**Hand-over after the visit to the regional plant-protection service**

The service lends crop sprayers to farm cooperatives and is putting out a tender for a battery-powered spraying quadcopter. Its fields are too small, steep or wet for tractors. We would build 1,000 a year. Bids are scored on price and on repair at district depots with hand tools, so this is a middle-priced product.

What they need:

- 10 litres of spray (10 kg), in the 1,400 mm class, measured diagonally between motor axes.
- The full tank sprayed out in under 4 minutes, through four standard 110-02 flat-fan nozzles at 3 bar.
- At least 9 minutes' hover with a full tank, leaving a fifth of the charge.
- Half as much lift again as a full-tank hover needs, at the battery's nominal voltage.
- No more than 21 kg with battery and empty tank, because two people lift it off a pickup.
- For transport it must fit a bay 800 by 800 mm and 700 mm high. One person gets it ready without tools.
- Touchdown at 1 m/s with a full tank, without damage.
- Warning of obstacles ahead, in dust and spray.
- Work in rain, spray drift and fertiliser dust.

They already own the batteries and chargers. Each pack is 44.4 V, 16 Ah and 4.8 kg, in a case 186 mm wide, 260 mm long and 102 mm high. It has a groove along each side and a catch lug under its front edge. Packs are changed in the field without tools. Routes are loaded with the pack out, from a 44.4 V field supply that ends in an XT90 plug.

Our side: we assemble light farm machinery by hand at benches. We have no composites workshop, and each mould has to pay for itself at this volume.

**Design reasoning**

**What the brief asks of the airframe**

My first mass budget was 16.1 kg with battery and empty tank. Adding up the parts and wiring gives about 18.7 kg, so I size everything for 28.7 kg at take-off. The load cases are:

- Hover: 28.7 × 9.81 / 4 = 70 N per rotor.
- Structural load: 140 N of lift per rotor, twice that of hover.
- Touchdown at 1 m/s: ½ × 28.7 × 1² = 14 J.

**1. Propellers as large as the hover time needs**

Motors on a 1,400 mm diagonal stand 990 mm apart. I choose 762 mm propellers, which leave 228 mm between discs. I estimate 2.4 N m at 2,900 rpm for 70 N, which is 730 W at each shaft and about 3.4 kW from the battery. Using 80% of 16 Ah at 76 A gives 10 minutes. A 610 mm propeller would need about a quarter more power and give 8 minutes, which is too short.

The motors drive directly. They are rated at 3.2 N m against 2.4 N m in hover, so a gearbox would only add wear. Thrust at 44.4 V is an estimated 119 N, or 1.7 times hover.

Each blade turns on an 8 mm shoulder screw between two 4 mm hub plates, so it can be swung alongside the arm. Half of its 2.2 kN pull at 4,000 rpm falls on the lower plate, which the screw's shoulder enters by 3 mm: 1,100 / (8 × 3) = 46 MPa.

**2. Arms that fold sideways**

Arms that unplug would need a 47 A connector and a hose coupling at each joint, out in the spray. Arms that fold down would swing the drop rods in to about 90 mm from the centre, among the pump and its hoses. So each arm folds 135° in its own plane, about a pivot 331 mm out and 28 mm to the side of the tube. Folded arms lie along the four sides, 282 mm from the centre. With the blades swung back, the whole is about 702 mm square.

**3. A fold lock without play**

At the structural load the fold carries 140 N × 0.369 m = 52 N m. An over-centre latch would pull at one side and loosen with wear. Instead, each hinge half ends in a half shell, and a screwed collar wedges both onto the outer tube. Their cone is 20 mm long, and 3 mm of spare travel closes it by 0.4 mm as it wears. The M48 × 3 thread takes 7.5 turns by hand. An O-ring drags on the tube so that the collar does not run back. Hinge halves and collar are PA6-GF30. Folded, each arm snaps onto an acetal clip at its neighbour's hinge.

**4. Aluminium tubes and a two-plate body**

Carbon tube would be lighter, but we have no composites workshop. The outer tube is 6061-T6, 40 × 1 mm. Where it leaves the hinge it sees 140 × 308 / 1,165 mm³ = 37 MPa. The inner tube has four internal ribs, which give its M3 threads 5 mm of metal.

A load-bearing moulded body would need a large, heavy mould. I clamp the arms in seats between two 2 mm plates of 7075-T6, 50 mm apart. An arm's 80 N m becomes about 1.5 kN in each plate. The ASA shell and canopy keep the weather off and carry no arm loads.

**5. Tank low, battery between tank and body**

A tank on top would raise the liquid and put the filler among the avionics. The HDPE tank hangs from the landing gear by four M6 bolts, and the battery slides in above it from the front. The filler is behind the battery, so filling and battery changes do not get in each other's way. Two lipped guides hold the pack by its grooves, a back stop sets its depth, and an acetal tongue catches its lug.

**6. Nozzles under the rotors**

A separate boom would need its own fold. Each nozzle hangs on a drop rod under its motor, where the downwash carries the spray into the crop. Tips are 299 mm above the ground. A rubber coupling lets a rod give when it is struck, and flats keep the fan's direction. Four nozzles at 0.8 L/min pass 3.2 L/min, and the pump is rated at 5.

**7. Skids that bend but do not stay bent**

If the skids alone absorb 14 J, each foot takes about 700 N. The foot's middle is 150 mm from the leg. If the legs let the tube turn, the bending stays the same between them, and an 18 × 1.5 mm tube sees 700 × 150 / 296 mm³ = 355 MPa. Rubber feet and legs also give, so I expect nearer 250 MPa. That is too close to the yield of 6061-T6, so the skids are 7075-T6. Legs and braces are 6061-T6.

To absorb 14 J at 700 N a foot, the skids must bend by 2 × 14 / (4 × 700) = 10 mm. At 250 MPa a foot takes only 700 × 250 / 355 = 490 N, but with the rubber's squash the travel can reach 2 × 14 / (4 × 490) = 14 mm. On plain round feet, 28 mm across, the skids' clamps at the legs would clear the ground by only 1.3 mm and strike it. So each rubber foot has a sole that reaches 20 mm deeper, which makes the clearance 21.3 mm. The sole is 30 mm wide and the foot is glued on, so that a sideways slide doesn't turn it on the tube.

On slippery ground the legs bend too. At the upper brace's peg holes 490 N gives 490 × 114 / 279 mm³ = 200 MPa, but 700 N gives 286 MPa, over the 275 MPa yield of 6061-T6. The real load must be worked out before release, and the leg's wall thickened if need be.

**8. Power, signals and hoses across the fold**

- Each speed controller sits beside its motor, in the downwash. In the body it would send three phase leads through the fold instead of two supply leads, and lose that cooling.
- Supply and signal leads run inside the arm, held by a rubber bung on each side of the fold.
- The 6 mm spray hose runs below, through an eye in which it slides as the arm folds.
- Radar looks ahead, since a camera would be blinded by spray.
- The XT90 inlet on a leg feeds only the avionics, through its own fuse and diode.

**Making it at 1,000 a year**

- Injection moulding: canopy, shell, hinge parts, blades, controller housings, leg sockets and tube clamps. They taper along the mould's pull; hinge sockets, leg sockets and large threads are machined afterwards.
- Extrusion, sawn and machined: arm seats, motor mounts, tank hangers and battery guides. One die gives the whole section.
- Laser cutting: body plates, hub plates, battery tray, latch and radar bracket.
- Die casting: motor bases, bells and controller lids, with bearing and stator seats turned.
- Rotomoulding: the tank, because its tool is cheap and it forms bolt tubes and blind pockets in one piece.
- Bought: motor cores and magnets, bearings, pump, flow meter, nozzles, avionics and fasteners.

**Assembly and service**

1. Fit bottom plate, power board and arm seats in the shell, and screw on the leg sockets from below.
2. Push in and pin the inner arms, then build the landing gear.
3. Build each outer arm with its motor, pin it at the fold, then fit controller board and lid.
4. Hang the dressed tank and join its two sealed plug pairs.
5. Fit top plate, avionics, drop rods, canopy and propellers, then slide in the battery.

A depot changes blades in weighed pairs, by their shoulder screws and locknuts. The outer tube is bonded and riveted into its hinge half, so a bent one means a new tube and hinge half.

**Check against the brief**

| Target | Verdict |
|---|---|
| 10 litres | To be tested: belly about 9 L, filler and rails about 1 L, so full only near the brim. The rails rise 14 mm above the belly's roof, unvented, and can trap air; if that leaves it short, the belly must be deeper |
| 1,400 mm diagonal | Met: 2 × 700 mm |
| Empty in under 4 min | 10 / 3.2 = 3.1 min at 3 bar; to be tested, since the pump's 5 L/min is its most and not its flow at that pressure |
| 9 min hover | 10 min estimated; to be tested |
| Half as much lift again | 1.7 times hover, estimated at 44.4 V; to be tested. It falls to about 1.5 at 42 V, so a full tank should start on a fresh pack |
| 21 kg | Met: 18.7 kg by adding up, though over my 16.1 kg budget |
| 800 × 800 × 700 mm | Met: about 702 × 702 × 652 mm |
| Ready without tools | Met, but four collars take 30 turns in all |
| 1 m/s touchdown | To be tested: up to 14 mm of travel, with 21 mm of clearance; on slippery ground the legs may yield, so their load must be worked out first |
| Obstacle warning | Radar fitted; range to be tested |
| Rain, drift and dust | To be tested: the body is vented and drained, not sealed, and air passes through the motors, whose bearing seals and stator coating have still to be specified |
| Batteries and field supply | Met for size, with guides 186.8 mm apart for the 186 mm pack, and for the XT90 inlet. The brief doesn't name the pack's connector or give the sizes of its grooves and lug, so the service must confirm my QS8 plug and those sizes |
| Depot repair | Met for blades (4 mm key, 10 mm spanner) and nozzles (by hand); a bent arm needs the bonded assembly, and soldering until the controller's supply, signal and lamp leads get plugs |
| Middle price | Not costed, nor is it shown that each mould pays for itself; both need quotes before we bid |

Two more weak spots remain. The nylon hinges carry the full arm moment, so creep needs a long test. And with four rotors, losing one motor means losing the aircraft. Its 28.7 kg could fall on someone, so the flight controller must hold every route inside a fence, and the manual must keep everyone, the pilot too, at a distance outside it; strips beside roads may stay unsprayed, which the service has yet to be asked about. Neither fence nor distance is in the model yet: before release the distance must be worked out from height, speed and the time that the pilot takes to react and the controller to stop the other motors.

design.py (build123d, millimetres) builds the pieces and their assembly, and ends with product, the parts list, where each made piece names the folder of its shop programs. Its other words: bodies: what moves as one, the first standing still; joins: how the copies of a body hold; joints: a tree, each at 0 in the pose drawn; stops: copies that meet at the end of a range; followers: pushed along until they touch; order: each copy with the way it comes from, and how far; show: about six seconds of the product at work; limbs: a latch, tab or flap that bends as part of its piece; carries: the load of its use; yearly: how many are made in a year; spec: the ratings, loads, sizes and flows of such a product; drives: what moves each axis; tools: tool points with their payload; balances: it walks, flies, swims or balances; harnesses: wires and cables with their ends, holds and runs, cut to length. Part 1 of 4:

FILE: design.py
"""Agricultural spraying quadcopter: 10 litre tank, 1400 mm diagonal, four folding arms."""

import functools
import math
from collections import namedtuple

from build123d import *


# ---- Axes. Along an arm, x runs outward, y to its left and z up from the tube's axis.
ARM_Z = 542
ARM_ANGLES = (45, 135, 225, 315)
TUBE_D, TUBE_WALL, OUTER_WALL = 40, 1.5, 1
RIB_W, RIB_T = 6, 5  # four ribs in the inner tube carry its threads
TUBE_SEAT, BOND_SEAT = TUBE_D + 0.1, TUBE_D + 0.2
LEAD_IN, DIE_STOCK, FACE_STOCK = 0.8, 0.8, 0.5  # chamfer at each tube fit; stock on extruded diameters and on cast faces
HINGE_R, PIVOT_Y = 331, -28
MOTOR_R = 700
FOLD = 135
PROP_D, BLADE_BOLT_R = 762, 35
BLADE_HOLE, SHOULDER_L, SHOULDER_THREAD = 8, 16, 11  # ISO 7379 shoulder screw 8 x 16 with an M6 end
BLADE_LEAD, BLADE_LAG = 120, 118.1  # swing of a blade until it meets the hub

# ---- Body, with z from the plane of the arms
BODY_PLAN = [(142, 98), (80, 160), (56, 180)]  # one quarter
SHELL_WALL, SHELL_DRAFT = 2.5, 1
RIM_Z, SKIRT_Z, RIM_Y, SKIRT_Y = 33, 7, 143, 176  # the seam of shell and canopy drops toward both ends
PLATE_IN, PLATE_T = 25, 2
PLATE_OUT = PLATE_IN + PLATE_T
SHELL_BOTTOM = -PLATE_OUT - SHELL_WALL
BOTTOM_PLAN = [(137.5, 96), (78, 155.5), (54, 175.5)]
TOP_PLAN = [(138, 96), (71, 163)]
TOP_OPENING = [(80, 43), (31, 92)]
DRAINS = [(x, y) for x in (-40, 40) for y in (-138, 138)]  # the body is vented and drained, not sealed
SHELL_OPENING = [(118, 51), (137, 51), (137, 94), (86, 145)]
SEAL_PLAN, SEAL_W, SEAL_T, SEAL_SQUEEZE = [(110, 70), (42, 138)], 7, 3, 1  # keeps run-off from the avionics and the opening under them
ROOT_R, ROOT_HOLE, ROOT_FLANGE = 168, 44, 1.6  # middle of the shell's wall at an arm
RIM_POSTS = [(x, y) for y in (-153, 153) for x in (-49, 49)] + [(-126, -43), (126, -43)]
DECK_POSTS = [(x, y) for y in (-106, 106) for x in (-22, 22)]
DECK_W, DECK_L, DECK_T = 60, 226, 2
DECK_TOP = PLATE_OUT + DECK_T
SEAT_R, SEAT_L, LOCATING_X = 128, 68, 16
SEAT_SCREWS = [(x, y) for x in (-28, 28) for y in (-9, 9)]
SEAT_PINCH, SEAT_EAR, SAW_CUT = [(-22, 26.5), (12, 26.5)], 7, 1.5
BOARD_T = 1.6
POWER_PLAN, POWER_POST_H = [(50, 21), (21, 50)], 10
POWER_POSTS = [(x, y) for x in (-16, 16) for y in (-42, 42)]
POWER_Z = -PLATE_IN + POWER_POST_H
ARM_SOCKET_R, OUTLET_SOCKET_R = 35, 37  # pins of the XT60 and XT30 sockets
BATTERY_PADS, INLET_PADS = [(41, 12), (41, 0)], [(20, -12), (20, -16)]
BATTERY_HOLE, LEAD_HOLE, INLET_HOLE = 5.8, 2.6, 1.1  # for AWG6, 12 and 22 wire
GROMMETS = {"Tank grommet": (-102, -26, 7), "Battery grommet": (102, 6, 17), "Inlet grommet": (102, -24, 5)}  # x, y, bore
HOSE_TEES, TEE_ARM, TEE_LUG, TEE_DROP = [(0, 0, 90), (0, 76, 180), (0, -76, 0)], 20, (0, -11), 8  # x, y, turn
PAD_T = 1
CONTROLLER_SIZE, GNSS_SIZE, RECEIVER_SIZE, MODULE_SIZE = (54, 72, 15), (44, 44, 12), (30, 42, 12), (30, 44, 13)
GNSS_Y, RECEIVER_Y, MODULE_Y = 76, -76, -126
STATUS_Y, STATUS_Z, STATUS_D, STATUS_L = 179.4, -11, 14, 16

# ---- Canopy: facets by three points of a quarter, and a dome by rows (y, half width, height)
CANOPY_WALL = 2.4
CANOPY_ROOF = [
    [(140, 0, 42), (140, 90, 42), (100, 0, 52)],  # wing
    [(141, 98, 37), (94, 145, 37), (104, 90, 51)],  # slope over the arm
    [(0, 170, 40), (56, 170, 40), (0, 140, 50)],  # brow
    [(0, 0, 58), (50, 0, 58), (0, 50, 58)],  # under the dome
]
CANOPY_SKIRT = [
    [(142, 0, 33), (142, 90, 33), (140, 0, 42)],  # side
    [(142, 98, 33), (95, 145, 33), (141, 98, 37)],  # over the arm
    [(56, 181, 7), (96, 146, 31), (62, 170, 41)],  # cheek
    [(0, 181, 7), (56, 181, 7), (0, 170, 41)],  # end
]
DOME_FOOT = 34
DOME_ROWS = [(-174, 64, 41.5), (-146, 82, 57), (-112, 97, 70), (-70, 106, 79), (-22, 106, 83), (28, 101, 83), (72, 96, 79), (108, 88, 69), (142, 76, 57.5), (174, 60, 41.5)]
DOME_SECTION = [(1, 0), (0.93, 0.5), (0.82, 0.86), (0.66, 0.965), (0.38, 0.945), (0, 1)]  # shares of width and height
CANOPY_WAIST = [(143, -65), (129, -10), (129, 25), (143, 95), (150, 95), (150, -65)]
WAIST_TOP, WAIST_SEAL_T, WAIST_SQUEEZE = 52, 6, 2  # the wall of each waist ends in a lip that sinks into foam
WELL_FLOOR = 2.5

# ---- Folding joint, with x from the pivot
INNER_TUBE = (92, 320)  # from the centre of the body
OUTER_TUBE = (343, 742)
BUNG_BORE, BUNG_T, BUNG_R = 9, 6, (96, 449)
SLEEVE_D, SLEEVE_X, CORED_SEAT = 46, -68, 38.9  # the sockets are moulded with draft and bored straight
FLANGE_X, FLANGE_Y, LUG_Z = (-7, 5), 27, (20, 25)
SLEEVE_SCREWS = [(x, turn) for x in (-52, -21) for turn in (-90, 0, 90)]  # turn about the tube from the top
HOSE_CLIP_X, CLIP_EYE, CLIP_TAB = -36, (-7, 0, -32.5), 2
GUIDE_EYE = (-7, 0, -36)  # keeps the hose off the lock collar
BUSH_D, BUSH_L, PIVOT_D, KNUCKLE_D = 8, 4.6, 5, 12
PIVOT_BORE = PIVOT_D + 0.03  # reamed, so a folded arm's tip lifts 0.5 mm at most
RIVET_X, RIVET_TURNS, RIVET_D, RIVET_SEAT, RIVET_GRIP = 21, (40, 140), 4, 22.15, 3.5  # they clock and hold the bonded outer tube
SHELL_CONE, CONE_GRIP = [(9, 25.7), (29, 24.3)], 0.02  # x and radius of the half shells that the collar wedges onto the tube
LOCK_D, LOCK_PITCH, LOCK_X, LOCK_TURNS = 48, 3, (30, 61), 7.5  # M48 x 3
COLLAR_D, COLLAR_FLOOR, COLLAR_END, TAKE_UP = 56, 65, 74, 3  # the collar can go on by TAKE_UP, which closes its cone by 0.4 mm
COLLAR_X = SHELL_CONE[0][0] + TAKE_UP
DRAG_X, DRAG_CORD, DRAG_GROOVE = 69.5, 2, (43.4, 2.65)  # O-ring 40 x 2, squeezed 15 % on the tube, keeps the collar from running back
STOW_SCREWS, STOW_T = (-15, 17), 4
STOW_X = sum(FLANGE_X) / 2
STOW_L, STOW_REST = 39, -22.4
STOW_NUB, STOW_HOLE = (-4.5, -18.5, 35.6), (37.5, 8)  # tip of the nub; x and size of its pocket under the end cap

# ---- Drive unit, with x from the motor's axis
MOUNT_X, MOUNT_TOP, MOUNT_PAD, MOUNT_BOTTOM, MOUNT_EAR = (-49, 25), 25, 3.5, -33, 13
MOUNT_SLITS, SLIT_W, SLIT_TOP, SLIT_Y = (-25, 0), 2, 8, 5.5
MOUNT_TRIM, TRIM_FLOOR = [(-49, 19), (-24, 33)], 20.5
MOUNT_PINCH, PINCH_Z = (-43, -12.5, 19), -27
MOUNT_PIN_X = -8.8  # a screw under the motor enters the tube and sets the rotor upright
MOTOR_SCREWS = [(32 * math.cos(math.radians(a)), 32 * math.sin(math.radians(a))) for a in (60, 120, 240, 300)]
MOTOR_D, BASE_RIM = 90, 40
STATOR_D, STATOR_BORE, STATOR_Z, SLOTS, POLES = 83, 30, (46, 64), 36, 42  # 8318 stator
SHAFT_D, BEARING_D, BEARING_W, BEARING_Z = 12, 24, 6, (34, 64)  # 6901 bearings
BALL_D, BALL_TRACK = 3.2, (SHAFT_D + BEARING_D) / 4
BEARING_SPACER = (15, SHAFT_D + 0.2, BEARING_Z[1] - BEARING_Z[0] - BEARING_W)
RETAINER = (15, 5.3, 2)  # DIN 7349 washer
BASE_TOP, BEARING_SEAT = BEARING_Z[1] + BEARING_W, BEARING_D - 0.01  # M7
FLOATING_SEAT, WAVE_GAP, WAVE_WASHER = BEARING_D + 0.02, 1, (23.5, 19.5, 0.25)  # G6: the upper bearing slides on a wave washer
SPRING_FLOOR = BEARING_Z[1] - WAVE_GAP
RING_BORE, RING_Z = 87, (41, 71)
STATOR_SEAT, BELL_SPIGOT = STATOR_BORE - 0.04, RING_BORE - 0.04  # play for the adhesive
BELL_TOP, SPIGOT_D, BELL_LIP = 87, 16, 67
PHASE_X, PHASE_Z, PHASE_PITCH, PHASE_D = -35, 29.5, 6, 3.6
HUB_SCREWS = [(x, y) for x in (-9, 9) for y in (-9, 9)]
HUB_D, HUB_T, HUB_WINDOW, WASHER_T, ROOT_T, ROOT_D = 34, 4, (22, 7), 1.6, 5.8, 22
ROOT_RIB, ROOT_RIB_TOP = [(9, 2.2), (44, 1)], 4.1  # x and half width of the spine on a blade's neck
HUB_H = HUB_T + 2 * WASHER_T + ROOT_T
BLADE_Z = BELL_TOP + HUB_T + WASHER_T + ROOT_T / 2
# Blade rows: x from its bolt, leading edge, trailing edge, pitch, thickness, camber.
# A rotor lifts 70 N at 2900 rpm and 2.4 N m (hover, tank full), 119 N at most on 44.4 V (3830 rpm),
# and 130 N at 4000 rpm and 4.5 N m on 46.6 V or more
BLADE_ROWS = [
    (5, 9.2, -9.2, 0, 5.2, 0), (16, 11, -12, 3, 5.2, 0), (32, 19, -20, 8, 5, 1), (52, 29, -30, 11, 4.7, 2.7),
    (78, 32, -34, 11.5, 4.4, 3.6), (122, 30, -32, 10.5, 3.9, 3.7), (178, 26, -27, 9.5, 3.4, 3.2), (236, 22, -22, 8.5, 2.9, 2.6),
    (290, 18, -17, 7.5, 2.5, 2.1), (326, 15, -14, 7, 2.2, 1.6), (PROP_D / 2 - BLADE_BOLT_R, 9, -12, 6.5, 1.8, 0.9),
]
BLADE_EDGE = 1
ESC_X, ESC_COLLAR_X, ESC_HALF, ESC_TOP, ESC_WALL = (-174, -49.5), -164, 27.3, 33, 2.5
ESC_SCREW, ESC_CLIP_X, CLIP_BOSS = (-159, 26.3, 21), -80, 3.6  # the cross screw lies in the end of the tube's slot and clocks the housing
LID_SCREWS, LID_T = [(x, y) for x in (-152, -104.5, -57) for y in (-23.5, 23.5)], 2.5
LID_GASKET_T, ESC_RIM = 1, ESC_TOP - 0.8
ESC_BOARD, ESC_BOARD_X, ESC_BOARD_Z = (116, 45), -111.5, 24.5
ESC_POSTS, ESC_LEDGES = [(x, y) for x in (-166.5, -56.5) for y in (-15.5, 15.5)], (-128, -96, -85)  # ledges bear the thermal pad's push
ESC_BOARD_TOP = ESC_BOARD_Z + BOARD_T
THERMAL_X, THERMAL_PAD, BRIDGE_PITCH, PEDESTAL_Z = -90.5, (15, 32, 1.5), 8, 28.2  # 7 K/W from each transistor to the lid
SUPPLY_PADS_X, SUPPLY_PADS_Y, LAMP_PADS_Y = -153, 3.5, -10
TERMINAL_X, TERMINAL_PITCH, TERMINAL_D, TERMINAL_H, TERMINAL_HOLE, LUG_T = -71, 9, 7, 1.5, 4.4, 0.8  # M3 posts for the motor's ring lugs
TERMINALS = [(TERMINAL_X, n * TERMINAL_PITCH) for n in (1, 0, -1)]
PHASE_NOTCH, GLAND_PITCH = [(11, 25.3), (11.5, ESC_RIM)], 7.3
GLAND_X = ESC_X[1] - ESC_WALL / 2
LEAD_SLOT = (-143, 36, 16)  # x, length and width of the opening in the tube
CAP_X, CAP_D, LAMP_X, LAMP_D, LENS_END = (25.5, 52), 44, 44, 36, 60
CAP_KEY_W, CAP_KEY_X = 11, 31.5  # a key in the cap enters a notch under the tube
ROD_X, ROD_SCREWS, ROD_PLATE = -10, (-22, 22), 4
ROD_D, ROD_Z, ROD_BORE, ROD_THREAD, NIPPLE_Z, NIPPLE_L = 14, (-74, -170), 8, 10, -111, 12
ROD_GROOVES, ROD_GROOVE_D = (-80, -85), 12  # the rubber coupling sinks into them
COUPLING_D, COUPLING_BORE, COUPLING_Z = 20, 13, (MOUNT_BOTTOM - ROD_PLATE, -99)
FLAT = 1.5  # flats on rod and coupling keep the nozzle's direction
UNION_Z, VALVE_Z, NOZZLE_CAP_Z, TIP_Z = -185.5, -197, (-217, -236), -243

# ---- Landing gear; heights run along the leg from the skid's axis
SKID_X, SKID_Z, SKID_D, SKID_WALL, SKID_L = 286, 34, 18, 1.5, 480
LEG_D, LEG_Y, LEG_LEAN, LEG_SPAN, LEG_WALL = 20, 75, 19, (9.5, 503), 1.5
LEG_TOP = (ARM_Z - PLATE_OUT - SKID_Z) / math.cos(math.radians(LEG_LEAN))
SOCKET_X = SKID_X - LEG_TOP * math.sin(math.radians(LEG_LEAN))
SOCKET_FLANGE, SOCKET_L, SOCKET_D, SOCKET_SLIT, LEG_SCREW = 4, 40, 27, 24, 478
SOCKET_PLAN = [(13, -23.5), (15, 18), (-4, 37), (-15, 32), (-17, 10), (-52, -3), (-48, -23.5)]  # from the leg's axis
SOCKET_RIBS = [((-10, 5), (-44, -4.5)), ((-7, -9.5), (-42, -17)), ((-7.5, 9), (-12.5, 26)), ((7, 9.5), (3, 26))]
PILLAR_AT, PILLAR_D = (126, 57), 8  # ties both plates together over each leg
BRACE_D, BRACE_WALL, BRACES = 16, 1, (132, 350)
BRACE_L = 2 * LEG_Y - LEG_D - 1
TEE_HALF, TEE_BRANCH, TEE_GAP, TEE_BOSS = 18, 27.8, 0.4, 6.5
PEG_D, PEG_AT = 4, 20  # pegs in the tees enter holes in the tubes, so the tank does not hang by friction
FOOT_L, FOOT_END, FOOT_GROOVE, FOOT_R = 46, 5, 13, 14
FOOT_SOLE = [(9, 9.5), (15, 31), (12, 34)]  # half width and depth under the skid's axis; the skids' clamps clear the ground by 21 mm
HOLDER_AT, HOLDER_L, HOLDER_FACE, HOLDER_T, HOLDER_PINCH, HOLDER_EAR = 444, 44, -22, 3, 16.5, 5
INLET_X, INLET_SCREWS, INLET_WINDOW, INLET_DEPTH = 19, (-15, 15), (11, 21.6, 2.8), 22

# ---- Tank, with z from its waist. Each part is a hull of corner points, swollen by a radius.
TANK_Z, TANK_WALL, TANK_R, TANK_BLEND = 312, 2.5, 10, 6.5
TANK_RINGS = {52: [(140, 91), (50, 163)], 0: [(150, 90), (55, 166)], -58: [(62, 84), (37, 104)]}
TANK_TOP, TANK_BOTTOM = max(TANK_RINGS) + TANK_R, min(TANK_RINGS) - TANK_R
FILLER_HULL = [(49, 152, 66), (49, 251, 66), (52, 110, 0), (52, 254, 0), (30, 100, -40), (30, 150, -40)]
RAIL_HULL = [(64, -144, 66), (88, -130, 66), (64, 112, 66), (88, 112, 66), (40, -152, 40), (64, -152, 40), (99, -124, 40), (40, 124, 40), (99, 122, 40)]
RAIL_TOP = 66 + TANK_R
NECK_Y, NECK_D, NECK_PITCH, NECK_TOP, NECK_MOUTH = 202, 90, 3, 94, 70
OUTLET_AT, OUTLET_D, OUTLET_L, OUTLET_BORE = (24, -74), 28, 12, 14
GASKET_T, GASKET_SET, GASKET_D, GASKET_BORE = 2, 1.6, 87.5, 76
PORT_GASKET = (10.8, 7, GASKET_T)  # in each M12 port
CAP_SKIRT, CAP_RELIEF, CAP_TOP, VENT_D = 15, 0.4, 4.6, 10
TANK_BOLTS, TANK_BOLT_SEAT = [(x, y) for x in (-131, 131) for y in (-32, 32)], 33
TANK_SLEEVE = (10, 7, TANK_TOP - TANK_BOLT_SEAT)  # takes the bolt's preload off the polyethylene
HANGER_L, HANGER_T, HANGER_EAR, HANGER_PINCH = 30, 5, 5, -14.5
TRAY_INSERTS = [(x, y) for x in (-80, 80) for y in (-120, 90)]
PUMP_Y, PUMP_Z = 12, -102
PUMP_INSERTS = [(x, PUMP_Y + y) for x in (-35, 35) for y in (-31, 31)]
BRACKET_INSERTS = [(-20, -156), (20, -156)]
PUMP_HEAD, PUMP_PORT_X, PUMP_PORT, PUMP_FOOT = -92, -80, 34, 4
ELBOW_PORT, METER_L, METER_BOX, METER_THREAD = 14, 40, 16, 6
TRAY_T, TRAY_HALF, TRAY_Y, TRAY_STOP = 1.5, 96, (-140, 110), (60, 22)
GUIDE_T, GUIDE_H, GUIDE_EDGE = 2, 22, 69
GUIDE_RAMP, LIP_SETBACK = (13, 2.6), 25  # run and rise of the lead-ins; the walls centre the pack before it meets the lips
GUIDE_STUDS = [(x, y) for x in (-80, 80) for y in (-100, 70)]  # the tray sets the guides' gauge
TRAY_FLOAT, TRAY_WASHER = 7, (12, 4.3, 1.6)  # wide holes take up 1 % of the tank's shrinkage
BATTERY_SIZE = (186, 260, 102)
BATTERY_FACE, BATTERY_Z = TRAY_Y[1] - BATTERY_SIZE[1], RAIL_TOP + TRAY_T + GUIDE_T
PLUG_AT = (84, -9, 58)  # mouth of the pack's socket, from the middle of its lower front edge
PLUG_L, PLUG_NOSE, PLUG_DEPTH = 20, (11, 27), 10
PANEL_X, PANEL_Z, LIGHTS_X = -8, (19, 84), (1, 11, 21, 31)
LATCH_STUDS, LATCH_T, LATCH_ROOT, PACK_LUG = [(-15, -118), (15, -118)], 2.5, -122, (12, 14)  # about 20 N frees the pack
BRACKET_T, BRACKET_Y, BRACKET_FOOT, BRACKET_HALF, BRACKET_LOW = 2, -180, -148, (34, 55), -18
RADAR_DEPTH, RADAR_GLAND = 20, 47
RADAR_Z, RADAR_SCREWS, RADAR_EAR = 19, [(x, z) for x in (-35, 35) for z in (-26, 24)], 3.5

# ---------------------------------------------------------------- Features

UP, DOWN, EAST, WEST, NORTH, SOUTH = (0, 0, 1), (0, 0, -1), (1, 0, 0), (-1, 0, 0), (0, 1, 0), (0, -1, 0)
CUT, COMMON = Mode.SUBTRACT, Mode.INTERSECT
PITCH = {3: 0.5, 4: 0.7, 5: 0.8, 6: 1}
Hole = namedtuple("Hole", "at along d depth tap tap_depth", defaults=(0, 0))


def slope(degrees):
    return math.tan(math.radians(degrees))


def quartered(points):
    """A whole outline from its quarter at +x, +y."""
    half = points + [(-x, y) for x, y in reversed(points)]
    return half + [(-x, -y) for x, y in half]


def halved(points):
    """A whole outline from its half at +x."""
    return points + [(-x, y) for x, y in reversed(points) if x]


def outline(points, r=0, grow=0):
    """A polygon with corners of radius r, moved outward by grow."""
    turn = sum(a[0] * b[1] - a[1] * b[0] for a, b in zip(points, points[1:] + points[:1]))
    with BuildSketch() as sketch:
        Polygon(*(points if turn > 0 else points[::-1]), align=None)
        if grow:
            offset(amount=grow, kind=Kind.INTERSECTION)
        if r:
            fillet(sketch.vertices(), r)
    return sketch.sketch


def oblong(x0, x1, y0, y1, r=0):
    return outline([(x0, y0), (x1, y0), (x1, y1), (x0, y1)], r)


def pad(sketch, start, end, draft=0, plane=Plane.XY, mode=Mode.ADD):
    """Extrudes a sketch between two heights over a plane; with draft it narrows toward the end."""
    if not draft:
        return extrude(plane.offset(start) * sketch, end - start, dir=plane.z_dir, mode=mode)
    prism = Solid.extrude(sketch.face(), (0, 0, abs(end - start)))
    solid = prism.draft(prism.faces() - prism.faces().filter_by(Plane.XY), Plane.XY, draft)
    return add(plane.offset(start) * (solid if end > start else solid.mirror(Plane.XY)), mode=mode)


def block(x0, x1, y0, y1, z0, z1, r=0, mode=Mode.ADD):
    pad(oblong(x0, x1, y0, y1, r), z0, z1, mode=mode)


def turned(profile, at=(0, 0, 0), along=UP, mode=Mode.ADD):
    """Revolves points (radius, height) about an axis; a third number rounds that corner."""
    with BuildSketch(mode=Mode.PRIVATE) as section:
        add(outline([corner[:2] for corner in profile]))
        for x, y, r in (corner for corner in profile if any(corner[2:])):
            fillet(section.vertices().sort_by_distance((x, y))[0], r)
    revolve(Plane(at, z_dir=along) * (Plane.XZ * section.sketch), Axis(at, along), mode=mode)


def rod(d, start, end, at=(0, 0, 0), along=UP, draft=0, mode=Mode.ADD):
    """A round boss or hole between two heights on an axis; with draft it narrows toward the end."""
    turned([(0, start), (d / 2, start), (d / 2 - abs(end - start) * slope(draft), end), (0, end)], (*at, 0)[:3], along, mode=mode)


def ring(d, bore, start, end, at=(0, 0, 0), along=UP, mode=Mode.ADD):
    turned([(bore / 2, start), (d / 2, start), (d / 2, end), (bore / 2, end)], at, along, mode=mode)


def hexagon(across):
    with BuildSketch() as sketch:
        RegularPolygon(across / 2, 6, major_radius=False)
    return sketch.sketch


def flatted(d):
    """A circle with a flat toward +x."""
    with BuildSketch() as sketch:
        Circle(d / 2)
        add(oblong(d / 2 - FLAT, d, -d, d), mode=CUT)
    return sketch.sketch


def clamp_bore(d, length, mouth, along):
    """The bore for a tube, with a lead-in at its mouth."""
    turned([(0, 0), (d / 2 + LEAD_IN, 0), (d / 2, LEAD_IN), (d / 2, length), (0, length)], mouth, along, mode=CUT)


def tapped(at, along, m, length):
    """A metric hole, drilled three pitches past its thread."""
    return Hole(at, along, m - PITCH[m], length + 3 * PITCH[m], m, length)


def radial(x, turn, d):
    """Place and direction of a hole into a tube of diameter d along x, turned about it from the top."""
    out = Vector(UP).rotate(Axis.X, turn)
    return tuple(Vector(x, 0, 0) + out * d / 2), tuple(-out)


def drill(holes):
    for h in holes:
        thread = [(h.tap / 2, 0), (h.tap / 2, h.tap_depth), (h.d / 2, h.tap_depth)] if h.tap else [(h.d / 2, 0)]
        turned([(0, 0), *thread, (h.d / 2, h.depth), (0, h.depth + 0.3 * h.d)], h.at, h.along, mode=CUT)


def pierce(places, d):
    """Round holes in the sketch that is being drawn."""
    with Locations(*places):
        Circle(d / 2, mode=CUT)


def round_body(points):
    """Points of one arm (along it, to its left) on all four arms, in the body's plan."""
    return [tuple(Vector(x, y).rotate(Axis.Z, a))[:2] for a in ARM_ANGLES for x, y in points]


# ---------------------------------------------------------------- Body

SEAT_PLACES = round_body([(SEAT_R + x, y) for x, y in SEAT_SCREWS])
LOCATING_PLACES = round_body([(SEAT_R + LOCATING_X, 0)])
KEY_HOLES = round_body([(SEAT_R + x, y) for x, y in SEAT_PINCH])  # an arm comes out with the top plate on
PILLARS = quartered([PILLAR_AT])
SOCKET_PLACES = [(x, y) for x, y in SEAT_PLACES if abs(x) > abs(y)] + PILLARS  # a leg is bolted through the plate into an arm seat and a pillar
TEE_PLACES = [tuple(Vector(x, y) + Vector(TEE_LUG).rotate(Axis.Z, turn))[:2] for x, y, turn in HOSE_TEES]


def under_seam():
    """All that lies below the seam of shell and canopy."""
    with BuildPart() as part:
        pad(outline(halved([(300, -150), (300, SKIRT_Z), (SKIRT_Y, SKIRT_Z), (RIM_Y, RIM_Z)])), -300, 300, plane=Plane.YZ)
    return part.part


def trim(facets, inset):
    """Cuts each facet on all four quarters."""
    for facet in facets:
        a, b, c = map(Vector, facet)
        normal = (b - a).cross(c - a).normalized()
        normal = normal if normal.Z > 0 else -normal
        at = a - normal * inset
        for sx in (1, -1) if abs(normal.X) > 1e-6 else (1,):
            for sy in (1, -1) if abs(normal.Y) > 1e-6 else (1,):
                split(bisect_by=Plane((sx * at.X, sy * at.Y, at.Z), z_dir=(sx * normal.X, sy * normal.Y, normal.Z)), keep=Keep.BOTTOM)


def waist(side, grow):
    return outline([(side * x, y) for x, y in CANOPY_WAIST], 0, grow)


@functools.cache
def canopy_form(inset):
    """The canopy as a solid, inset from its skin."""
    sections = []
    for k, (y, half, top) in enumerate(DOME_ROWS):
        before, after = DOME_ROWS[max(k - 1, 0)], DOME_ROWS[min(k + 1, len(DOME_ROWS) - 1)]
        half, top = (size - inset * math.hypot(1, (after[i] - before[i]) / (after[0] - before[0])) for i, size in ((1, half), (2, top)))
        points = [Vector(u * half, y, DOME_FOOT + v * (top - DOME_FOOT)) for u, v in halved(DOME_SECTION)]
        arch = Edge.make_spline(points, parameters=[0, 0.8, 1.6, 2.4, 3.6, 5, 6.4, 7.6, 8.4, 9.2, 10])
        sections.append(Wire([arch, Edge.make_line(points[-1], points[0])]))
    with BuildPart() as part:
        block(-200, 200, -200, 200, 0, 70)
        trim(CANOPY_ROOF, inset)
        add(Solid.make_loft(sections))
        trim(CANOPY_SKIRT, inset)
        for side in (1, -1):
            pad(waist(side, inset), WAIST_TOP, -1, 3, mode=CUT)
    return part.part


@functools.cache
def canopy_fittings():
    """Sealing rib, lips and screw wells under the canopy."""
    inside = BODY_PLAN[0][0] - SHELL_WALL - 0.3
    with BuildPart() as lips:
        for side in (1, -1):
            pad(waist(side, 1.1), RIM_Z + 1, RIM_Z - WAIST_SQUEEZE, 1)
            pad(waist(side, -0.7), PLATE_OUT, RIM_Z + 2, 1, mode=CUT)
        block(-inside, inside, -RIM_Y, RIM_Y, 0, WAIST_TOP, mode=COMMON)
    with BuildPart() as part:
        pad(outline(quartered(SEAL_PLAN), 21, 1.1), 70, PLATE_OUT + SEAL_T - SEAL_SQUEEZE, 0.6)
        pad(outline(quartered(SEAL_PLAN), 19.2, -0.7), PLATE_OUT, 71, 0.6, mode=CUT)
        for at in RIM_POSTS:
            rod(11, 62, PLATE_OUT, at, draft=1, mode=Mode.ADD)
        add(canopy_form(CANOPY_WALL / 2), mode=COMMON)
        add(lips.part)
    return part.part


@functools.cache
def canopy_openings():
    """The screw holes."""
    with BuildPart() as part:
        for at in RIM_POSTS:
            turned([(0, PLATE_OUT), (1.7, PLATE_OUT), (1.7, PLATE_OUT + WELL_FLOOR), (3, PLATE_OUT + WELL_FLOOR), (3.5, 70), (0, 70)], (*at, 0))
    return part.part


def make_canopy():
    with BuildPart() as part:
        add(canopy_form(0))
        add(canopy_form(CANOPY_WALL), mode=CUT)
        add(under_seam(), mode=CUT)
        add(canopy_fittings())
        add(canopy_openings(), mode=CUT)
    return part.part


def make_canopy_seal():
    with BuildPart() as part:
        pad(outline(quartered(SEAL_PLAN), 20 + SEAL_W / 2, SEAL_W / 2), 0, SEAL_T)
        pad(outline(quartered(SEAL_PLAN), 20 - SEAL_W / 2, -SEAL_W / 2), 0, SEAL_T, mode=CUT)
    return part.part


def make_waist_seal():
    """Closed-cell pad on the top plate: it closes the waist out to the shell's wall, level with the rim."""
    with BuildPart() as part:
        with BuildSketch():
            add(waist(1, 4))
            add(oblong(0, BODY_PLAN[0][0] - SHELL_WALL + 0.3, CANOPY_WAIST[0][1] + 4, CANOPY_WAIST[3][1] - 6), mode=COMMON)
        extrude(amount=WAIST_SEAL_T)
    return part.part


SHELL_HOLES = [Hole((0, STATUS_Y + 1, STATUS_Z), SOUTH, STATUS_D, 6), *(Hole((x, -183, 0), NORTH, 2.5, 8) for x in range(-20, 21, 8))]


def shell_room():
    with BuildPart() as part:
        pad(outline(quartered(BODY_PLAN), 3, -SHELL_WALL), RIM_Z, -PLATE_OUT, SHELL_DRAFT)
    return part.part


def shell_moulding():
    with BuildPart() as part:
        pad(outline(quartered(BODY_PLAN), 5), RIM_Z, SHELL_BOTTOM, SHELL_DRAFT)
        loft([Plane.XY.offset(z) * oblong(-half, half, y, -177.8) for z, half, y in ((SHELL_BOTTOM + 1, 30, -180), (SKIRT_Z, 37, -180.8))])  # vent panel
        add(shell_room(), mode=CUT)
        add(under_seam(), mode=COMMON)
        pad(outline(quartered(SHELL_OPENING), 3), SHELL_BOTTOM, -PLATE_OUT, mode=CUT)
        for at in RIM_POSTS:
            rod(3.6, SHELL_BOTTOM, -PLATE_OUT, at, mode=CUT)
        for way in round_body([(1, 0)]):
            rod(ROOT_HOLE, ROOT_R - 6, ROOT_R + 6, along=way, mode=CUT)
    return part.part


def make_body_shell():
    with BuildPart() as part:
        add(shell_moulding())
        drill(SHELL_HOLES)
    return part.part


def make_root_ring():
    """Seals an arm in the shell; z runs along the arm."""
    with BuildPart() as part:
        bore, neck = TUBE_D / 2 - 0.5, ROOT_HOLE / 2 + 0.1
        turned([(bore, -3), (neck - 0.8, -3), (neck, -2), (neck, ROOT_FLANGE), (24.5, ROOT_FLANGE), (24.5, 3.5), (22.5, 5), (bore + LEAD_IN, 5), (bore, 3.5)])
    return part.part


CLINCH_HOLES = [Hole((*at, PLATE_T), DOWN, 4.2, PLATE_T + 1) for at in TEE_PLACES]  # the tees come off with the body shut


def bottom_plate_blank():
    with BuildPart() as part:
        with BuildSketch():
            add(outline(quartered(BOTTOM_PLAN), 6))
            pierce(RIM_POSTS + DECK_POSTS + POWER_POSTS, 3.4)
            pierce(SEAT_PLACES + PILLARS + DRAINS, 4.5)
            for x, y, bore in GROMMETS.values():
                pierce([(x, y)], bore + 4)
        extrude(amount=PLATE_T)
    return part.part


def make_bottom_plate():
    with BuildPart() as part:
        add(bottom_plate_blank())
        drill(CLINCH_HOLES)
    return part.part


def make_top_plate():
    with BuildPart() as part:
        with BuildSketch():
            add(outline(quartered(TOP_PLAN), 6))
            add(outline(quartered(TOP_OPENING), 12), mode=CUT)
            pierce(RIM_POSTS + DECK_POSTS, 3.4)
            pierce(SEAT_PLACES + PILLARS + KEY_HOLES, 4.5)
            pierce(LOCATING_PLACES, 8.5)
        extrude(amount=PLATE_T)
    return part.part


def make_avionics_deck():
    with BuildPart() as part:
        with BuildSketch():
            RectangleRounded(DECK_W, DECK_L, 8)
            pierce(DECK_POSTS, 3.4)
        extrude(amount=DECK_T)
    return part.part


SEAT_HOLES = [
    *(tapped((x, y, side * PLATE_IN), (0, 0, -side), 4, 9) for x, y in SEAT_SCREWS for side in (1, -1)),
    tapped((LOCATING_X, 0, PLATE_IN), DOWN, 4, 7),
    *(Hole((x, y, SEAT_EAR), DOWN, 4.5, SEAT_EAR - 0.7) for x, y in SEAT_PINCH),
    *(tapped((x, y, -SEAT_EAR), UP, 4, SEAT_EAR + 0.7) for x, y in SEAT_PINCH),
]


def seat_section():
    with BuildSketch() as sketch:
        Circle(22.5)
        RectangleRounded(27, 2 * PLATE_IN, 1)
        add(oblong(15, 31.5, -SEAT_EAR, SEAT_EAR, 1))
        Circle((TUBE_SEAT - DIE_STOCK) / 2, mode=CUT)
    return sketch.sketch


def make_arm_seat():
    with BuildPart() as part:
        pad(seat_section(), -SEAT_L / 2, SEAT_L / 2, plane=Plane.YZ)
        clamp_bore(TUBE_SEAT, SEAT_L, (SEAT_L / 2, 0, 0), WEST)
        block(-SEAT_L, SEAT_L, 0, TUBE_D, -SAW_CUT / 2, SAW_CUT / 2, mode=CUT)
        drill(SEAT_HOLES)
    return part.part


def make_spacer(length, d=6, m=3):
    """Round aluminium spacer with a thread in each end."""
    with BuildPart() as part:
        rod(d, 0, length)
        for start in (0, max(length - 10, 0)):
            rod(m, start, start + 10, mode=CUT)
    return part.part


def make_grommet(bore):
    with BuildPart() as part:
        r = bore / 2
        turned([(r, -1.5), (r + 4, -1.5), (r + 4, 0), (r + 2, 0), (r + 2, PLATE_T), (r + 2.7, PLATE_T), (r + 1.8, PLATE_T + 1.5), (r, PLATE_T + 1.5)])
    return part.part


def make_power_board():
    with BuildPart() as part:
        with BuildSketch():
            add(outline(quartered(POWER_PLAN)))
            pierce(POWER_POSTS, 3.2)
            pierce(BATTERY_PADS, BATTERY_HOLE)
            pierce(INLET_PADS, INLET_HOLE)
        extrude(amount=BOARD_T)
    return part.part


def make_module(size):
    """A cased electronic unit."""
    with BuildPart() as part:
        block(-size[0] / 2, size[0] / 2, -size[1] / 2, size[1] / 2, 0, size[2], 3)
        chamfer(part.edges().group_by(Axis.Z)[-1], 1)
    return part.part


def make_pad(width, length, thickness=PAD_T):
    with BuildPart() as part:
        block(-width / 2, width / 2, -length / 2, length / 2, 0, thickness, 2)
    return part.part


def make_status_lamp():
    with BuildPart() as part:
        turned([(0, -STATUS_L), (STATUS_D / 2, -STATUS_L), (STATUS_D / 2, 0), (10, 0), (10, 2), (6, 5), (0, 6)])
    return part.part


def make_hose_tee(hose=8):
    """Push-in tee: the run for this hose along x, the 8 mm branch toward +y, a screw lug behind."""
    with BuildPart() as part:
        rod(hose + 4, -TEE_ARM, TEE_ARM, along=EAST)
        rod(11, 0, TEE_ARM, along=NORTH)
        block(-5, 5, TEE_LUG[1] - 5, 0, TEE_DROP - 5, TEE_DROP, 2)
        for way in (EAST, WEST, NORTH):
            rod(14, 9, TEE_ARM - 2, along=way)
        rod(hose - 2, -TEE_ARM, TEE_ARM, along=EAST, mode=CUT)
        rod(5.8, 0, TEE_ARM, along=NORTH, mode=CUT)
        rod(3.2, 0, TEE_DROP, TEE_LUG, mode=CUT)
    return part.part


# ---------------------------------------------------------------- Arms and folding joints

INNER_TUBE_HOLES = [
    *(tapped(*radial(HINGE_R + x - INNER_TUBE[0], turn, TUBE_D), 3, RIB_T + 1) for x, turn in [*SLEEVE_SCREWS, (HOSE_CLIP_X, 180)]),
    Hole(*radial(SEAT_R + LOCATING_X - INNER_TUBE[0], 0, TUBE_D), 4.2, RIB_T + 1),  # the tip of the locating screw pins the tube
]


def ribbed_bore(grow=0):
    with BuildSketch() as sketch:
        Circle(TUBE_D / 2 - TUBE_WALL + grow)
        with PolarLocations(TUBE_D / 2, 4):
            Rectangle(2 * (RIB_T - grow), RIB_W - 2 * grow, mode=CUT)
        fillet(sketch.vertices(), 1)
    return sketch.sketch


def inner_tube_section():
    with BuildSketch() as sketch:
        Circle((TUBE_D + DIE_STOCK) / 2)
        add(ribbed_bore(), mode=CUT)
    return sketch.sketch


def make_inner_tube():
    length, r = INNER_TUBE[1] - INNER_TUBE[0], TUBE_D / 2
    with BuildPart() as part:
        pad(inner_tube_section(), 0, length, plane=Plane.YZ)
        turned([(0, 0), (r - LEAD_IN, 0), (r, LEAD_IN), (r, length - LEAD_IN), (r - LEAD_IN, length), (0, length)], along=EAST, mode=COMMON)
        drill(INNER_TUBE_HOLES)
    return part.part


OUTER_TUBE_HOLES = [Hole(*radial(x, turn, TUBE_D), 4.1, 3) for x, turn in [(MOUNT_PIN_X, 0), *((HINGE_R + RIVET_X - MOTOR_R, turn) for turn in RIVET_TURNS)]]


def key_notch():
    half = CAP_KEY_W / 2 + 0.1
    return oblong(CAP_KEY_X - 3, CAP_X[1], -half, half, 3.5)


def make_outer_tube():
    """x from the motor's axis."""
    with BuildPart() as part:
        ring(TUBE_D, TUBE_D - 2 * OUTER_WALL, OUTER_TUBE[0] - MOTOR_R, OUTER_TUBE[1] - MOTOR_R, along=EAST)
        with BuildSketch():
            with Locations((LEAD_SLOT[0], 0)):
                SlotOverall(*LEAD_SLOT[1:])
        extrude(amount=TUBE_D, mode=CUT)
        pad(key_notch(), 0, -TUBE_D, mode=CUT)
        drill(OUTER_TUBE_HOLES)
    return part.part


def make_cable_bung():
    """Grips the drive leads where they leave the body."""
    with BuildPart() as part:
        pad(ribbed_bore(0.4), 0, BUNG_T)
        rod(BUNG_BORE, 0, BUNG_T, mode=CUT)
    return part.part


def make_outer_bung():
    """Grips the drive leads beyond the fold, and closes the tube that opens into the speed controller."""
    return make_plain_ring(TUBE_D - 2 * OUTER_WALL + 1, BUNG_BORE, BUNG_T)


INNER_HINGE_HOLES = [
    *(Hole(*radial(x, turn, SLEEVE_D), 3.4, 4.5) for x, turn in [*SLEEVE_SCREWS, (HOSE_CLIP_X, 180)]),
    *(Hole((STOW_X, FLANGE_Y, z), SOUTH, 2.3, 10) for z in STOW_SCREWS),
]
BUSH_HOLE = Hole((0, PIVOT_Y, LUG_Z[1]), DOWN, BUSH_D, 2 * LUG_Z[1] + 1)


def inner_hinge_cores():
    """The hollows of the inner half: the tube's socket, the passage, the fork, and the recess behind the stow clip."""
    shoulder, (x0, x1), (low, high) = INNER_TUBE[1] - HINGE_R, FLANGE_X, LUG_Z
    with BuildPart() as socket:
        rod(CORED_SEAT, shoulder, SLEEVE_X - 60, along=EAST, draft=-0.5)
    with BuildPart() as passage:
        turned([(0, shoulder), (18.5, shoulder), (18.6, shoulder + 2), (19.85, shoulder + 3), (20.75, 90), (0, 90)], along=EAST)
    with BuildPart() as fork:
        pad(oblong(-20, 20, -low - 0.45, low + 0.45), 66, -PIVOT_Y - KNUCKLE_D / 2 - 0.3, 0.55, Plane.XZ)
    with BuildPart() as recess:
        pad(oblong(x0 + 2.3, x1 - 2.3, 2.3 - high, high - 2.3, 1), -66, -17.8, 0.55, Plane.XZ)
        rod(SLEEVE_D, x0, x1, along=EAST, mode=CUT)
        for z in STOW_SCREWS:
            pad(oblong(x0, x1, z - 2.8, z + 2.8), -15, -FLANGE_Y, 1, Plane.XZ, mode=CUT)
    return socket.part, passage.part, fork.part, recess.part


def inner_hinge_moulding():
    """Sleeve, flange and lugs, and the conical tongue that the collar presses onto the outer tube."""
    (x0, x1), (low, high), r = FLANGE_X, LUG_Z, SLEEVE_D / 2
    (mouth, wide), (tip, narrow) = SHELL_CONE
    with BuildPart() as pockets:
        for side in (1, -1):
            for plan in ((-12.4, x0 + 0.4, -19.2, -15.4), (x0 + 2.8, x1 - 2.8, -19.2, -2), (x0 + 2.8, x1 - 2.8, 2, 16.2)):
                pad(oblong(*plan, 1), side * high, side * 12, 1)
            rod(BUSH_D - 0.6, side * high, side * low, (0, PIVOT_Y), draft=1)
        rod(SLEEVE_D, SLEEVE_X, x1, along=EAST, mode=CUT)
    with BuildPart() as part:
        turned([(0, x1 - 1), (high - 0.2, x1 - 1), (wide + CONE_GRIP, mouth), (narrow + CONE_GRIP, tip), (0, tip)], along=EAST)
        for side in (1, -1):
            pad(outline([(0.2, 0), (0.7, side * 30), (-30, side * 30), (-30, 0)]), 0, tip, plane=Plane.YZ, mode=CUT)
        turned([(0, SLEEVE_X), (r - 1, SLEEVE_X), (r, SLEEVE_X + 1), (r, x0 - 2), (r + 1, x0 + 1), (0, x0 + 1)], along=EAST)
        rod(13, r - 3, r + 0.8, (HOSE_CLIP_X, 0), draft=10)
        for side in (1, -1):
            pad(oblong(x0, x1, PIVOT_Y, FLANGE_Y, 1.5), 0, side * high, 0.6)
            rod(16, 0, side * high, (0, PIVOT_Y), draft=0.6)
            pad(outline([(-15, -13), (-15, PIVOT_Y), (-9, PIVOT_Y - 7.8), (-1, PIVOT_Y - 7.8), (-1, -13)]), 0, side * (high - 0.8), 0.6)
        add(pockets.part, mode=CUT)
        add(inner_hinge_cores(), mode=CUT)
    return part.part


def make_inner_hinge():
    with BuildPart() as part:
        add(inner_hinge_moulding())
        clamp_bore(TUBE_SEAT, INNER_TUBE[1] - HINGE_R - SLEEVE_X, (SLEEVE_X, 0, 0), EAST)
        drill([*INNER_HINGE_HOLES, BUSH_HOLE])
    return part.part


KNUCKLE_Z = LUG_Z[0] - 0.1
KNUCKLE_HOLE = Hole((0, PIVOT_Y, KNUCKLE_Z), DOWN, PIVOT_BORE, 2 * KNUCKLE_Z + 1)
RIVET_HOLES = [Hole(*radial(RIVET_X, turn, 2 * RIVET_SEAT), RIVET_D + 0.1, RIVET_GRIP) for turn in RIVET_TURNS]


def outer_hinge_cores():
    """The hollows of the outer half: the passage, and the tube's socket."""
    shoulder = OUTER_TUBE[0] - HINGE_R
    with BuildPart() as passage:
        turned([(0, -50), (20.8, -50), (20.2, shoulder - 3), (18.6, shoulder - 2), (18.5, shoulder), (0, shoulder)], along=EAST)
    with BuildPart() as socket:
        rod(CORED_SEAT, shoulder, 110, along=EAST, draft=-0.5)
    return passage.part, socket.part


def outer_hinge_moulding():
    (start, wide), (tip, narrow) = SHELL_CONE
    face, r = FLANGE_X[1] + 0.1, LOCK_D / 2
    with BuildPart() as pocket:  # sinks a rivet's head under the cone
        hole = RIVET_HOLES[0]
        rod(9.2, wide, 10, hole.at[:2], draft=1)
        split(bisect_by=Plane(hole.at, z_dir=hole.along), keep=Keep.BOTTOM)
        mirror(about=Plane.XY)
    with BuildPart() as part:
        turned([(0, face), (wide - 0.9, face), (wide + CONE_GRIP, start), (narrow + CONE_GRIP, tip), (r, LOCK_X[0]), (r, LOCK_X[1] - 1.5), (r - 1.5, LOCK_X[1]), (0, LOCK_X[1])], along=EAST)
        for side in (1, -1):  # room for the tongue
            add(Solid.make_loft([Pos(0, 0, z) * oblong(0, tip + 0.4 + lean, -0.2 - lean, 30).wire() for z, lean in ((0, 0), (side * 30, 0.5))], True), mode=CUT)
        for side in (1, -1):  # knuckle and its neck
            rod(KNUCKLE_D, 0, side * KNUCKLE_Z, (0, PIVOT_Y), draft=0.6)
            pad(outline([(1, PIVOT_Y - 5), (start - 0.5, PIVOT_Y + 1.8), (start - 0.5, -13), (face + 0.1, -13), (face + 0.1, -22.5), (1, PIVOT_Y + 3)]), 0, side * (KNUCKLE_Z - 0.5), 0.6)
            rod(PIVOT_D - 0.4, side * KNUCKLE_Z, 0, (0, PIVOT_Y), draft=0.6, mode=CUT)
        add(pocket.part, mode=CUT)
        add(outer_hinge_cores(), mode=CUT)
    return part.part


def make_outer_hinge():
    with BuildPart() as part:
        add(outer_hinge_moulding())
        clamp_bore(BOND_SEAT, LOCK_X[1] - OUTER_TUBE[0] + HINGE_R, (LOCK_X[1], 0, 0), WEST)
        drill([KNUCKLE_HOLE, *RIVET_HOLES])
    return part.part


def collar_cone(stock=0):
    """Radius and height along the wedging cone and the room behind it, as far as the thread."""
    (start, wide), (tip, narrow) = SHELL_CONE
    cone = [(wide - stock + (narrow - wide) * (x - start) / (tip - start), x) for x in (COLLAR_X, tip + TAKE_UP)]
    return [*cone, (cone[1][0] - stock / 8, tip + 6), ((LOCK_D - LOCK_PITCH) / 2, tip + 8)]


def collar_room():
    """The bore as it is before cone and thread are cut."""
    with BuildPart() as part:
        turned([(0, COLLAR_X), *collar_cone(0.3), ((LOCK_D - LOCK_PITCH) / 2 - 0.3, COLLAR_FLOOR), (20.4, COLLAR_FLOOR + 1), (20.3, COLLAR_END), (0, COLLAR_END)])
    return part.part


def collar_moulding():
    start, r = COLLAR_X, COLLAR_D / 2
    with BuildPart() as part:
        turned([(0, start), (r, start), (r - 0.6, LOCK_X[1]), (24, COLLAR_END - 1), (23, COLLAR_END), (0, COLLAR_END)])
        add(collar_room(), mode=CUT)
    return part.part


def make_lock_collar():
    """z runs along the arm from the pivot."""
    with BuildPart() as part:
        add(collar_moulding())
        turned([(0, COLLAR_X), *collar_cone(), (0, collar_cone()[-1][1])], mode=CUT)
        rod(LOCK_D, 0, COLLAR_FLOOR, mode=CUT)
        rod(DRAG_GROOVE[0], DRAG_X - DRAG_GROOVE[1] / 2, DRAG_X + DRAG_GROOVE[1] / 2, mode=CUT)
    return part.part


def make_collar_ring():
    with BuildPart() as part:
        Torus((TUBE_D + DRAG_CORD) / 2, DRAG_CORD / 2)
    return part.part


BUSH_PROFILE = [(BUSH_D / 2 - 0.4, -BUSH_L), (BUSH_D / 2 + 0.03, 0.8 - BUSH_L), (BUSH_D / 2 + 0.03, 0), (5.75, 0), (5.75, 1)]


def make_pivot_bush():
    with BuildPart() as part:
        turned([(0, -BUSH_L), *BUSH_PROFILE, (0, 1)])
        rod(PIVOT_BORE, -BUSH_L, 1, mode=CUT)
    return part.part


def make_stow_clip():
    """The nub on its springy finger snaps into the end cap of the neighbouring arm when that is folded. y is up, z points away from the hinge."""
    rest, (x, tip, z) = STOW_REST, STOW_NUB
    rows = ((STOW_T, rest - 3.2, rest + 1.5), (STOW_T + 2, rest - 2.9, rest), (STOW_L, rest - 2.5, rest - 0.3))
    with BuildPart() as part:
        pad(oblong(-8, 8, rest - 4.6, LUG_Z[1], 2), 0, STOW_T, 2)
        loft([Plane.XY.offset(at) * oblong(at / 100 - 7.5, 7.5 - at / 100, low, high, 0.6) for at, low, high in rows], ruled=True)
        turned([(0, rest - 1), (2.6, rest - 1), (2.6, tip - 3.4), (0.6, tip), (0, tip)], (x, 0, z), NORTH)
        for y in STOW_SCREWS:
            rod(3.2, 0, STOW_T, (0, y), mode=CUT)
    return part.part


def make_hose_clip(bore=6, eye=CLIP_EYE):
    """Nylon clip, as it sits under a sleeve. At the hinge it is wider than the hose, which slides 10 mm as the arm folds."""
    top = -SLEEVE_D / 2
    with BuildPart() as part:
        block(eye[0] - 3, 4, -3.5, 3.5, top - CLIP_TAB, top)
        block(eye[0] - 3, eye[0] + 3, -2, 2, eye[2], top)
        rod(bore + 4, -3, 3, eye, EAST)
        rod(bore, -3, 3, eye, EAST, mode=CUT)
        rod(3.2, top - CLIP_TAB, top, mode=CUT)
    return part.part


# ---------------------------------------------------------------- Drive units

MOUNT_HOLES = [
    *(Hole((x, MOUNT_EAR, PINCH_Z), SOUTH, 3.4, 6.8) for x in MOUNT_PINCH),
    *(tapped((x, MOUNT_EAR, PINCH_Z), SOUTH, 3, 17.5) for x in MOUNT_PINCH),
    *(tapped((ROD_X + x, 0, MOUNT_BOTTOM), UP, 3, 8) for x in ROD_SCREWS),
    tapped((MOUNT_PIN_X, 0, MOUNT_TOP), DOWN, 4, 7),
]

def mount_section():
    with BuildSketch() as sketch:
        Circle(22.5)
        add(oblong(-33, 33, MOUNT_TOP - MOUNT_PAD, MOUNT_TOP, 0.8))
        add(outline(halved([(15, 12), (19, MOUNT_TOP - 1)])))
        add(oblong(-MOUNT_EAR, MOUNT_EAR, MOUNT_BOTTOM, -10, 1.5))
        Circle((TUBE_SEAT - DIE_STOCK) / 2, mode=CUT)
    return sketch.sketch


def make_motor_mount():
    with BuildPart() as part:
        pad(mount_section(), *MOUNT_X, plane=Plane.YZ)
        clamp_bore(TUBE_SEAT, MOUNT_X[1] - MOUNT_X[0], (MOUNT_X[0], 0, 0), EAST)
        (x0, y0), (x1, y1) = MOUNT_TRIM
        for side in (1, -1):
            pad(outline([(x0, side * y0), (x1, side * y1), (x0, side * y1)]), TRIM_FLOOR, MOUNT_TOP, mode=CUT)
        block(*MOUNT_X, SLIT_Y - SLIT_W / 2, SLIT_Y + SLIT_W / 2, MOUNT_BOTTOM, 0, mode=CUT)
        for x in MOUNT_SLITS:
            block(x - SLIT_W / 2, x + SLIT_W / 2, -30, 30, MOUNT_BOTTOM, SLIT_TOP, mode=CUT)
        for at in MOTOR_SCREWS:
            rod(4.5, MOUNT_TOP - MOUNT_PAD, MOUNT_TOP, at, mode=CUT)
        drill(MOUNT_HOLES)
    return part.part


BASE_HOLES = [tapped((x, y, MOUNT_TOP), UP, 4, 11.5) for x, y in MOTOR_SCREWS]


def air_inlets():
    """The phase leads leave through the inboard one."""
    with BuildPart() as part:
        for turn in range(0, 360, 90):
            pad(Rot(0, 0, turn) * oblong(26, MOTOR_D / 2 - 0.8, -9, 9, 2), MOUNT_TOP - FACE_STOCK, 34.8, 3)
    return part.part


def motor_base_casting():
    r, low = MOTOR_D / 2 + 1, MOUNT_TOP
    with BuildPart() as part:
        turned([(13.2, low - FACE_STOCK), (37.6, low - FACE_STOCK), (r - 0.3, 34), (r, BASE_RIM), (r - 2, BASE_RIM), (r - 2.4, 34.8), (37, low + 2.5), (18.2, low + 2.5), (17, low + 3.7),
                (16.3, STATOR_Z[0] + 0.5), (15.4, BASE_TOP), (11.4, BASE_TOP), (11.1, SPRING_FLOOR + 0.5), (10.9, SPRING_FLOOR + 0.5), (10.3, 52),
                (10.9, BEARING_Z[0] + BEARING_W - 0.5), (11.1, BEARING_Z[0] + BEARING_W - 0.5), (11.4, BEARING_Z[0]), (12.7, BEARING_Z[0] - 1)])
        for at in MOTOR_SCREWS:
            rod(9.4, low + 1, low + 10, at, draft=3)
        add(air_inlets(), mode=CUT)
    return part.part


def make_motor_base():
    r = FLOATING_SEAT / 2
    with BuildPart() as part:
        add(motor_base_casting())
        split(bisect_by=Plane.XY.offset(MOUNT_TOP))
        seat = STATOR_SEAT / 2
        turned([(seat, STATOR_Z[0]), (20, STATOR_Z[0]), (20, BASE_TOP), (seat - 0.5, BASE_TOP), (seat, BASE_TOP - 0.5)], mode=CUT)
        turned([(0, SPRING_FLOOR), (r, SPRING_FLOOR), (r, BASE_TOP - 0.4), (r + 0.4, BASE_TOP), (0, BASE_TOP)], mode=CUT)
        rod(BEARING_SEAT, MOUNT_TOP, BEARING_Z[0] + BEARING_W, mode=CUT)
        drill(BASE_HOLES)
    return part.part


def make_stator_core():
    with BuildPart() as part:
        with BuildSketch():
            Circle(STATOR_D / 2)
            Circle(STATOR_D / 2 - 1.2, mode=CUT)
            with PolarLocations(STATOR_D / 2, SLOTS, 180 / SLOTS):
                Rectangle(4, 1.6, mode=CUT)
            with PolarLocations(34.5, SLOTS):
                Rectangle(12.4, 2.4)
            Circle(29)
            Circle(STATOR_BORE / 2, mode=CUT)
            with PolarLocations(22, 8):
                Circle(4, mode=CUT)
        extrude(amount=STATOR_Z[1] - STATOR_Z[0])
    return part.part


def make_stator_winding():
    """Coils, their connecting ring and the lead-out block; z from the underside of the core."""
    stack = STATOR_Z[1] - STATOR_Z[0]
    with BuildPart() as coil:
        pad(oblong(-2.45, 2.45, -2.5, stack + 2.5, 2), 29.5, 39.8, plane=Plane.YZ)
        block(29, 40, -1.2, 1.2, 0, stack, mode=CUT)
    with BuildPart() as part:
        ring(68, 61, -4, -1.5)
        with PolarLocations(0, SLOTS):
            add(coil.part)
        block(PHASE_X, PHASE_X + 5, -PHASE_PITCH - 2, PHASE_PITCH + 2, PHASE_Z - 3 - STATOR_Z[0], -3)
    return part.part


def make_magnet_ring():
    with BuildPart() as part:
        ring(MOTOR_D, RING_BORE, *RING_Z)
        with BuildSketch(Plane.XY.offset(STATOR_Z[0])):
            with PolarLocations(STATOR_D / 2 + 1.5, POLES):
                Rectangle(2, 5)
        extrude(amount=STATOR_Z[1] - STATOR_Z[0])
    return part.part


BELL_HOLES = [tapped((x, y, BELL_TOP), DOWN, 3, 12) for x, y in HUB_SCREWS]


def motor_bell_casting():
    r, rim, top = MOTOR_D / 2, RING_Z[1], BELL_TOP + FACE_STOCK
    with BuildPart() as part:
        turned([(5.6, BASE_TOP - 0.5), (7.6, BASE_TOP - 0.5), (7.8, BASE_TOP + 2), (9, BASE_TOP + 3), (9.3, 76.5), (10.3, 77.5), (18, 77.5), (41, 72.4), (41.4, BELL_LIP),
                (43.9, BELL_LIP), (44.1, rim - 0.4), (r, rim - 0.4), (r - 0.2, 73.2), (r - 1.2, 74.2), (18, 80), (10.4, 80), (9.6, 80.8), (9.3, top), (5.6, top), (5.1, 78)])
        for at in HUB_SCREWS:
            rod(8, 79, top, at, draft=3)
        with BuildSketch(mode=Mode.PRIVATE) as vent:
            SlotArc(Edge.make_circle(38.6, start_angle=-22, end_angle=22), 4)
        for turn in range(0, 360, 60):  # air outlets
            pad(Rot(0, 0, turn) * vent.sketch, 77, 72, 3, mode=CUT)
    return part.part


def make_motor_bell():
    # The finished rotor is balanced with epoxy putty under the rim, and its blades are weighed into pairs
    with BuildPart() as part:
        add(motor_bell_casting())
        split(bisect_by=Plane.XY.offset(BELL_TOP), keep=Keep.BOTTOM)
        ring(MOTOR_D + 2, BELL_SPIGOT, BELL_LIP, RING_Z[1], mode=CUT)
        rod(20, BASE_TOP - 1, BASE_TOP, mode=CUT)
        rod(SHAFT_D, BELL_LIP, BELL_TOP, mode=CUT)
        drill(BELL_HOLES)
    return part.part


SHAFT_END, JOURNAL = BEARING_Z[0] + 0.3, SHAFT_D + 0.006  # k5
SHAFT_PROFILE = [
    (SHAFT_D / 2 - 0.4, SHAFT_END), (JOURNAL / 2, SHAFT_END + 0.7), (JOURNAL / 2, BASE_TOP + 0.5), (SHAFT_D / 2 + 0.02, BASE_TOP + 1),
    (SHAFT_D / 2 + 0.02, BELL_TOP), (SPIGOT_D / 2 - 0.03, BELL_TOP), (SPIGOT_D / 2 - 0.03, BELL_TOP + 2.5), (SPIGOT_D / 2 - 0.5, BELL_TOP + 3),
]
SHAFT_HOLE = tapped((0, 0, SHAFT_END), UP, 5, 11)


def make_motor_shaft():
    """Its head takes the lift from the bell and centres the propeller hub."""
    with BuildPart() as part:
        turned([(0, SHAFT_END), *SHAFT_PROFILE, (0, SHAFT_PROFILE[-1][1])])
        drill([SHAFT_HOLE])
    return part.part


def make_plain_ring(d, bore, width):
    """A washer, gasket or sleeve."""
    with BuildPart() as part:
        ring(d, bore, 0, width)
    return part.part


def make_bearing_spacer():
    """Lies between the inner rings, so that the retainer screw does not clamp through the balls."""
    return make_plain_ring(*BEARING_SPACER)


def make_wave_washer():
    """Three waves, 2 mm high when free; it presses the upper bearing's outer ring with 40 N."""
    d, bore, t = WAVE_WASHER
    rise = WAVE_GAP + 0.2 - t
    rims = [Edge.make_spline([Vector(size / 2, 0, rise * math.sin(math.radians(1.5 * turn)) ** 2).rotate(Axis.Z, turn) for turn in range(0, 360, 15)], periodic=True) for size in (d, bore)]
    with BuildPart() as part:
        add(Solid.extrude(Face.make_surface_from_curves(*rims), (0, 0, t)))
    return part.part


def make_bearing_outer_ring():
    with BuildPart() as part:
        ring(BEARING_D, 20.2, 0, BEARING_W)
        ring(21, 16, 0.3, BEARING_W - 0.3)
        with Locations((0, 0, BEARING_W / 2)):
            Torus(BALL_TRACK, BALL_D / 2)
    return part.part
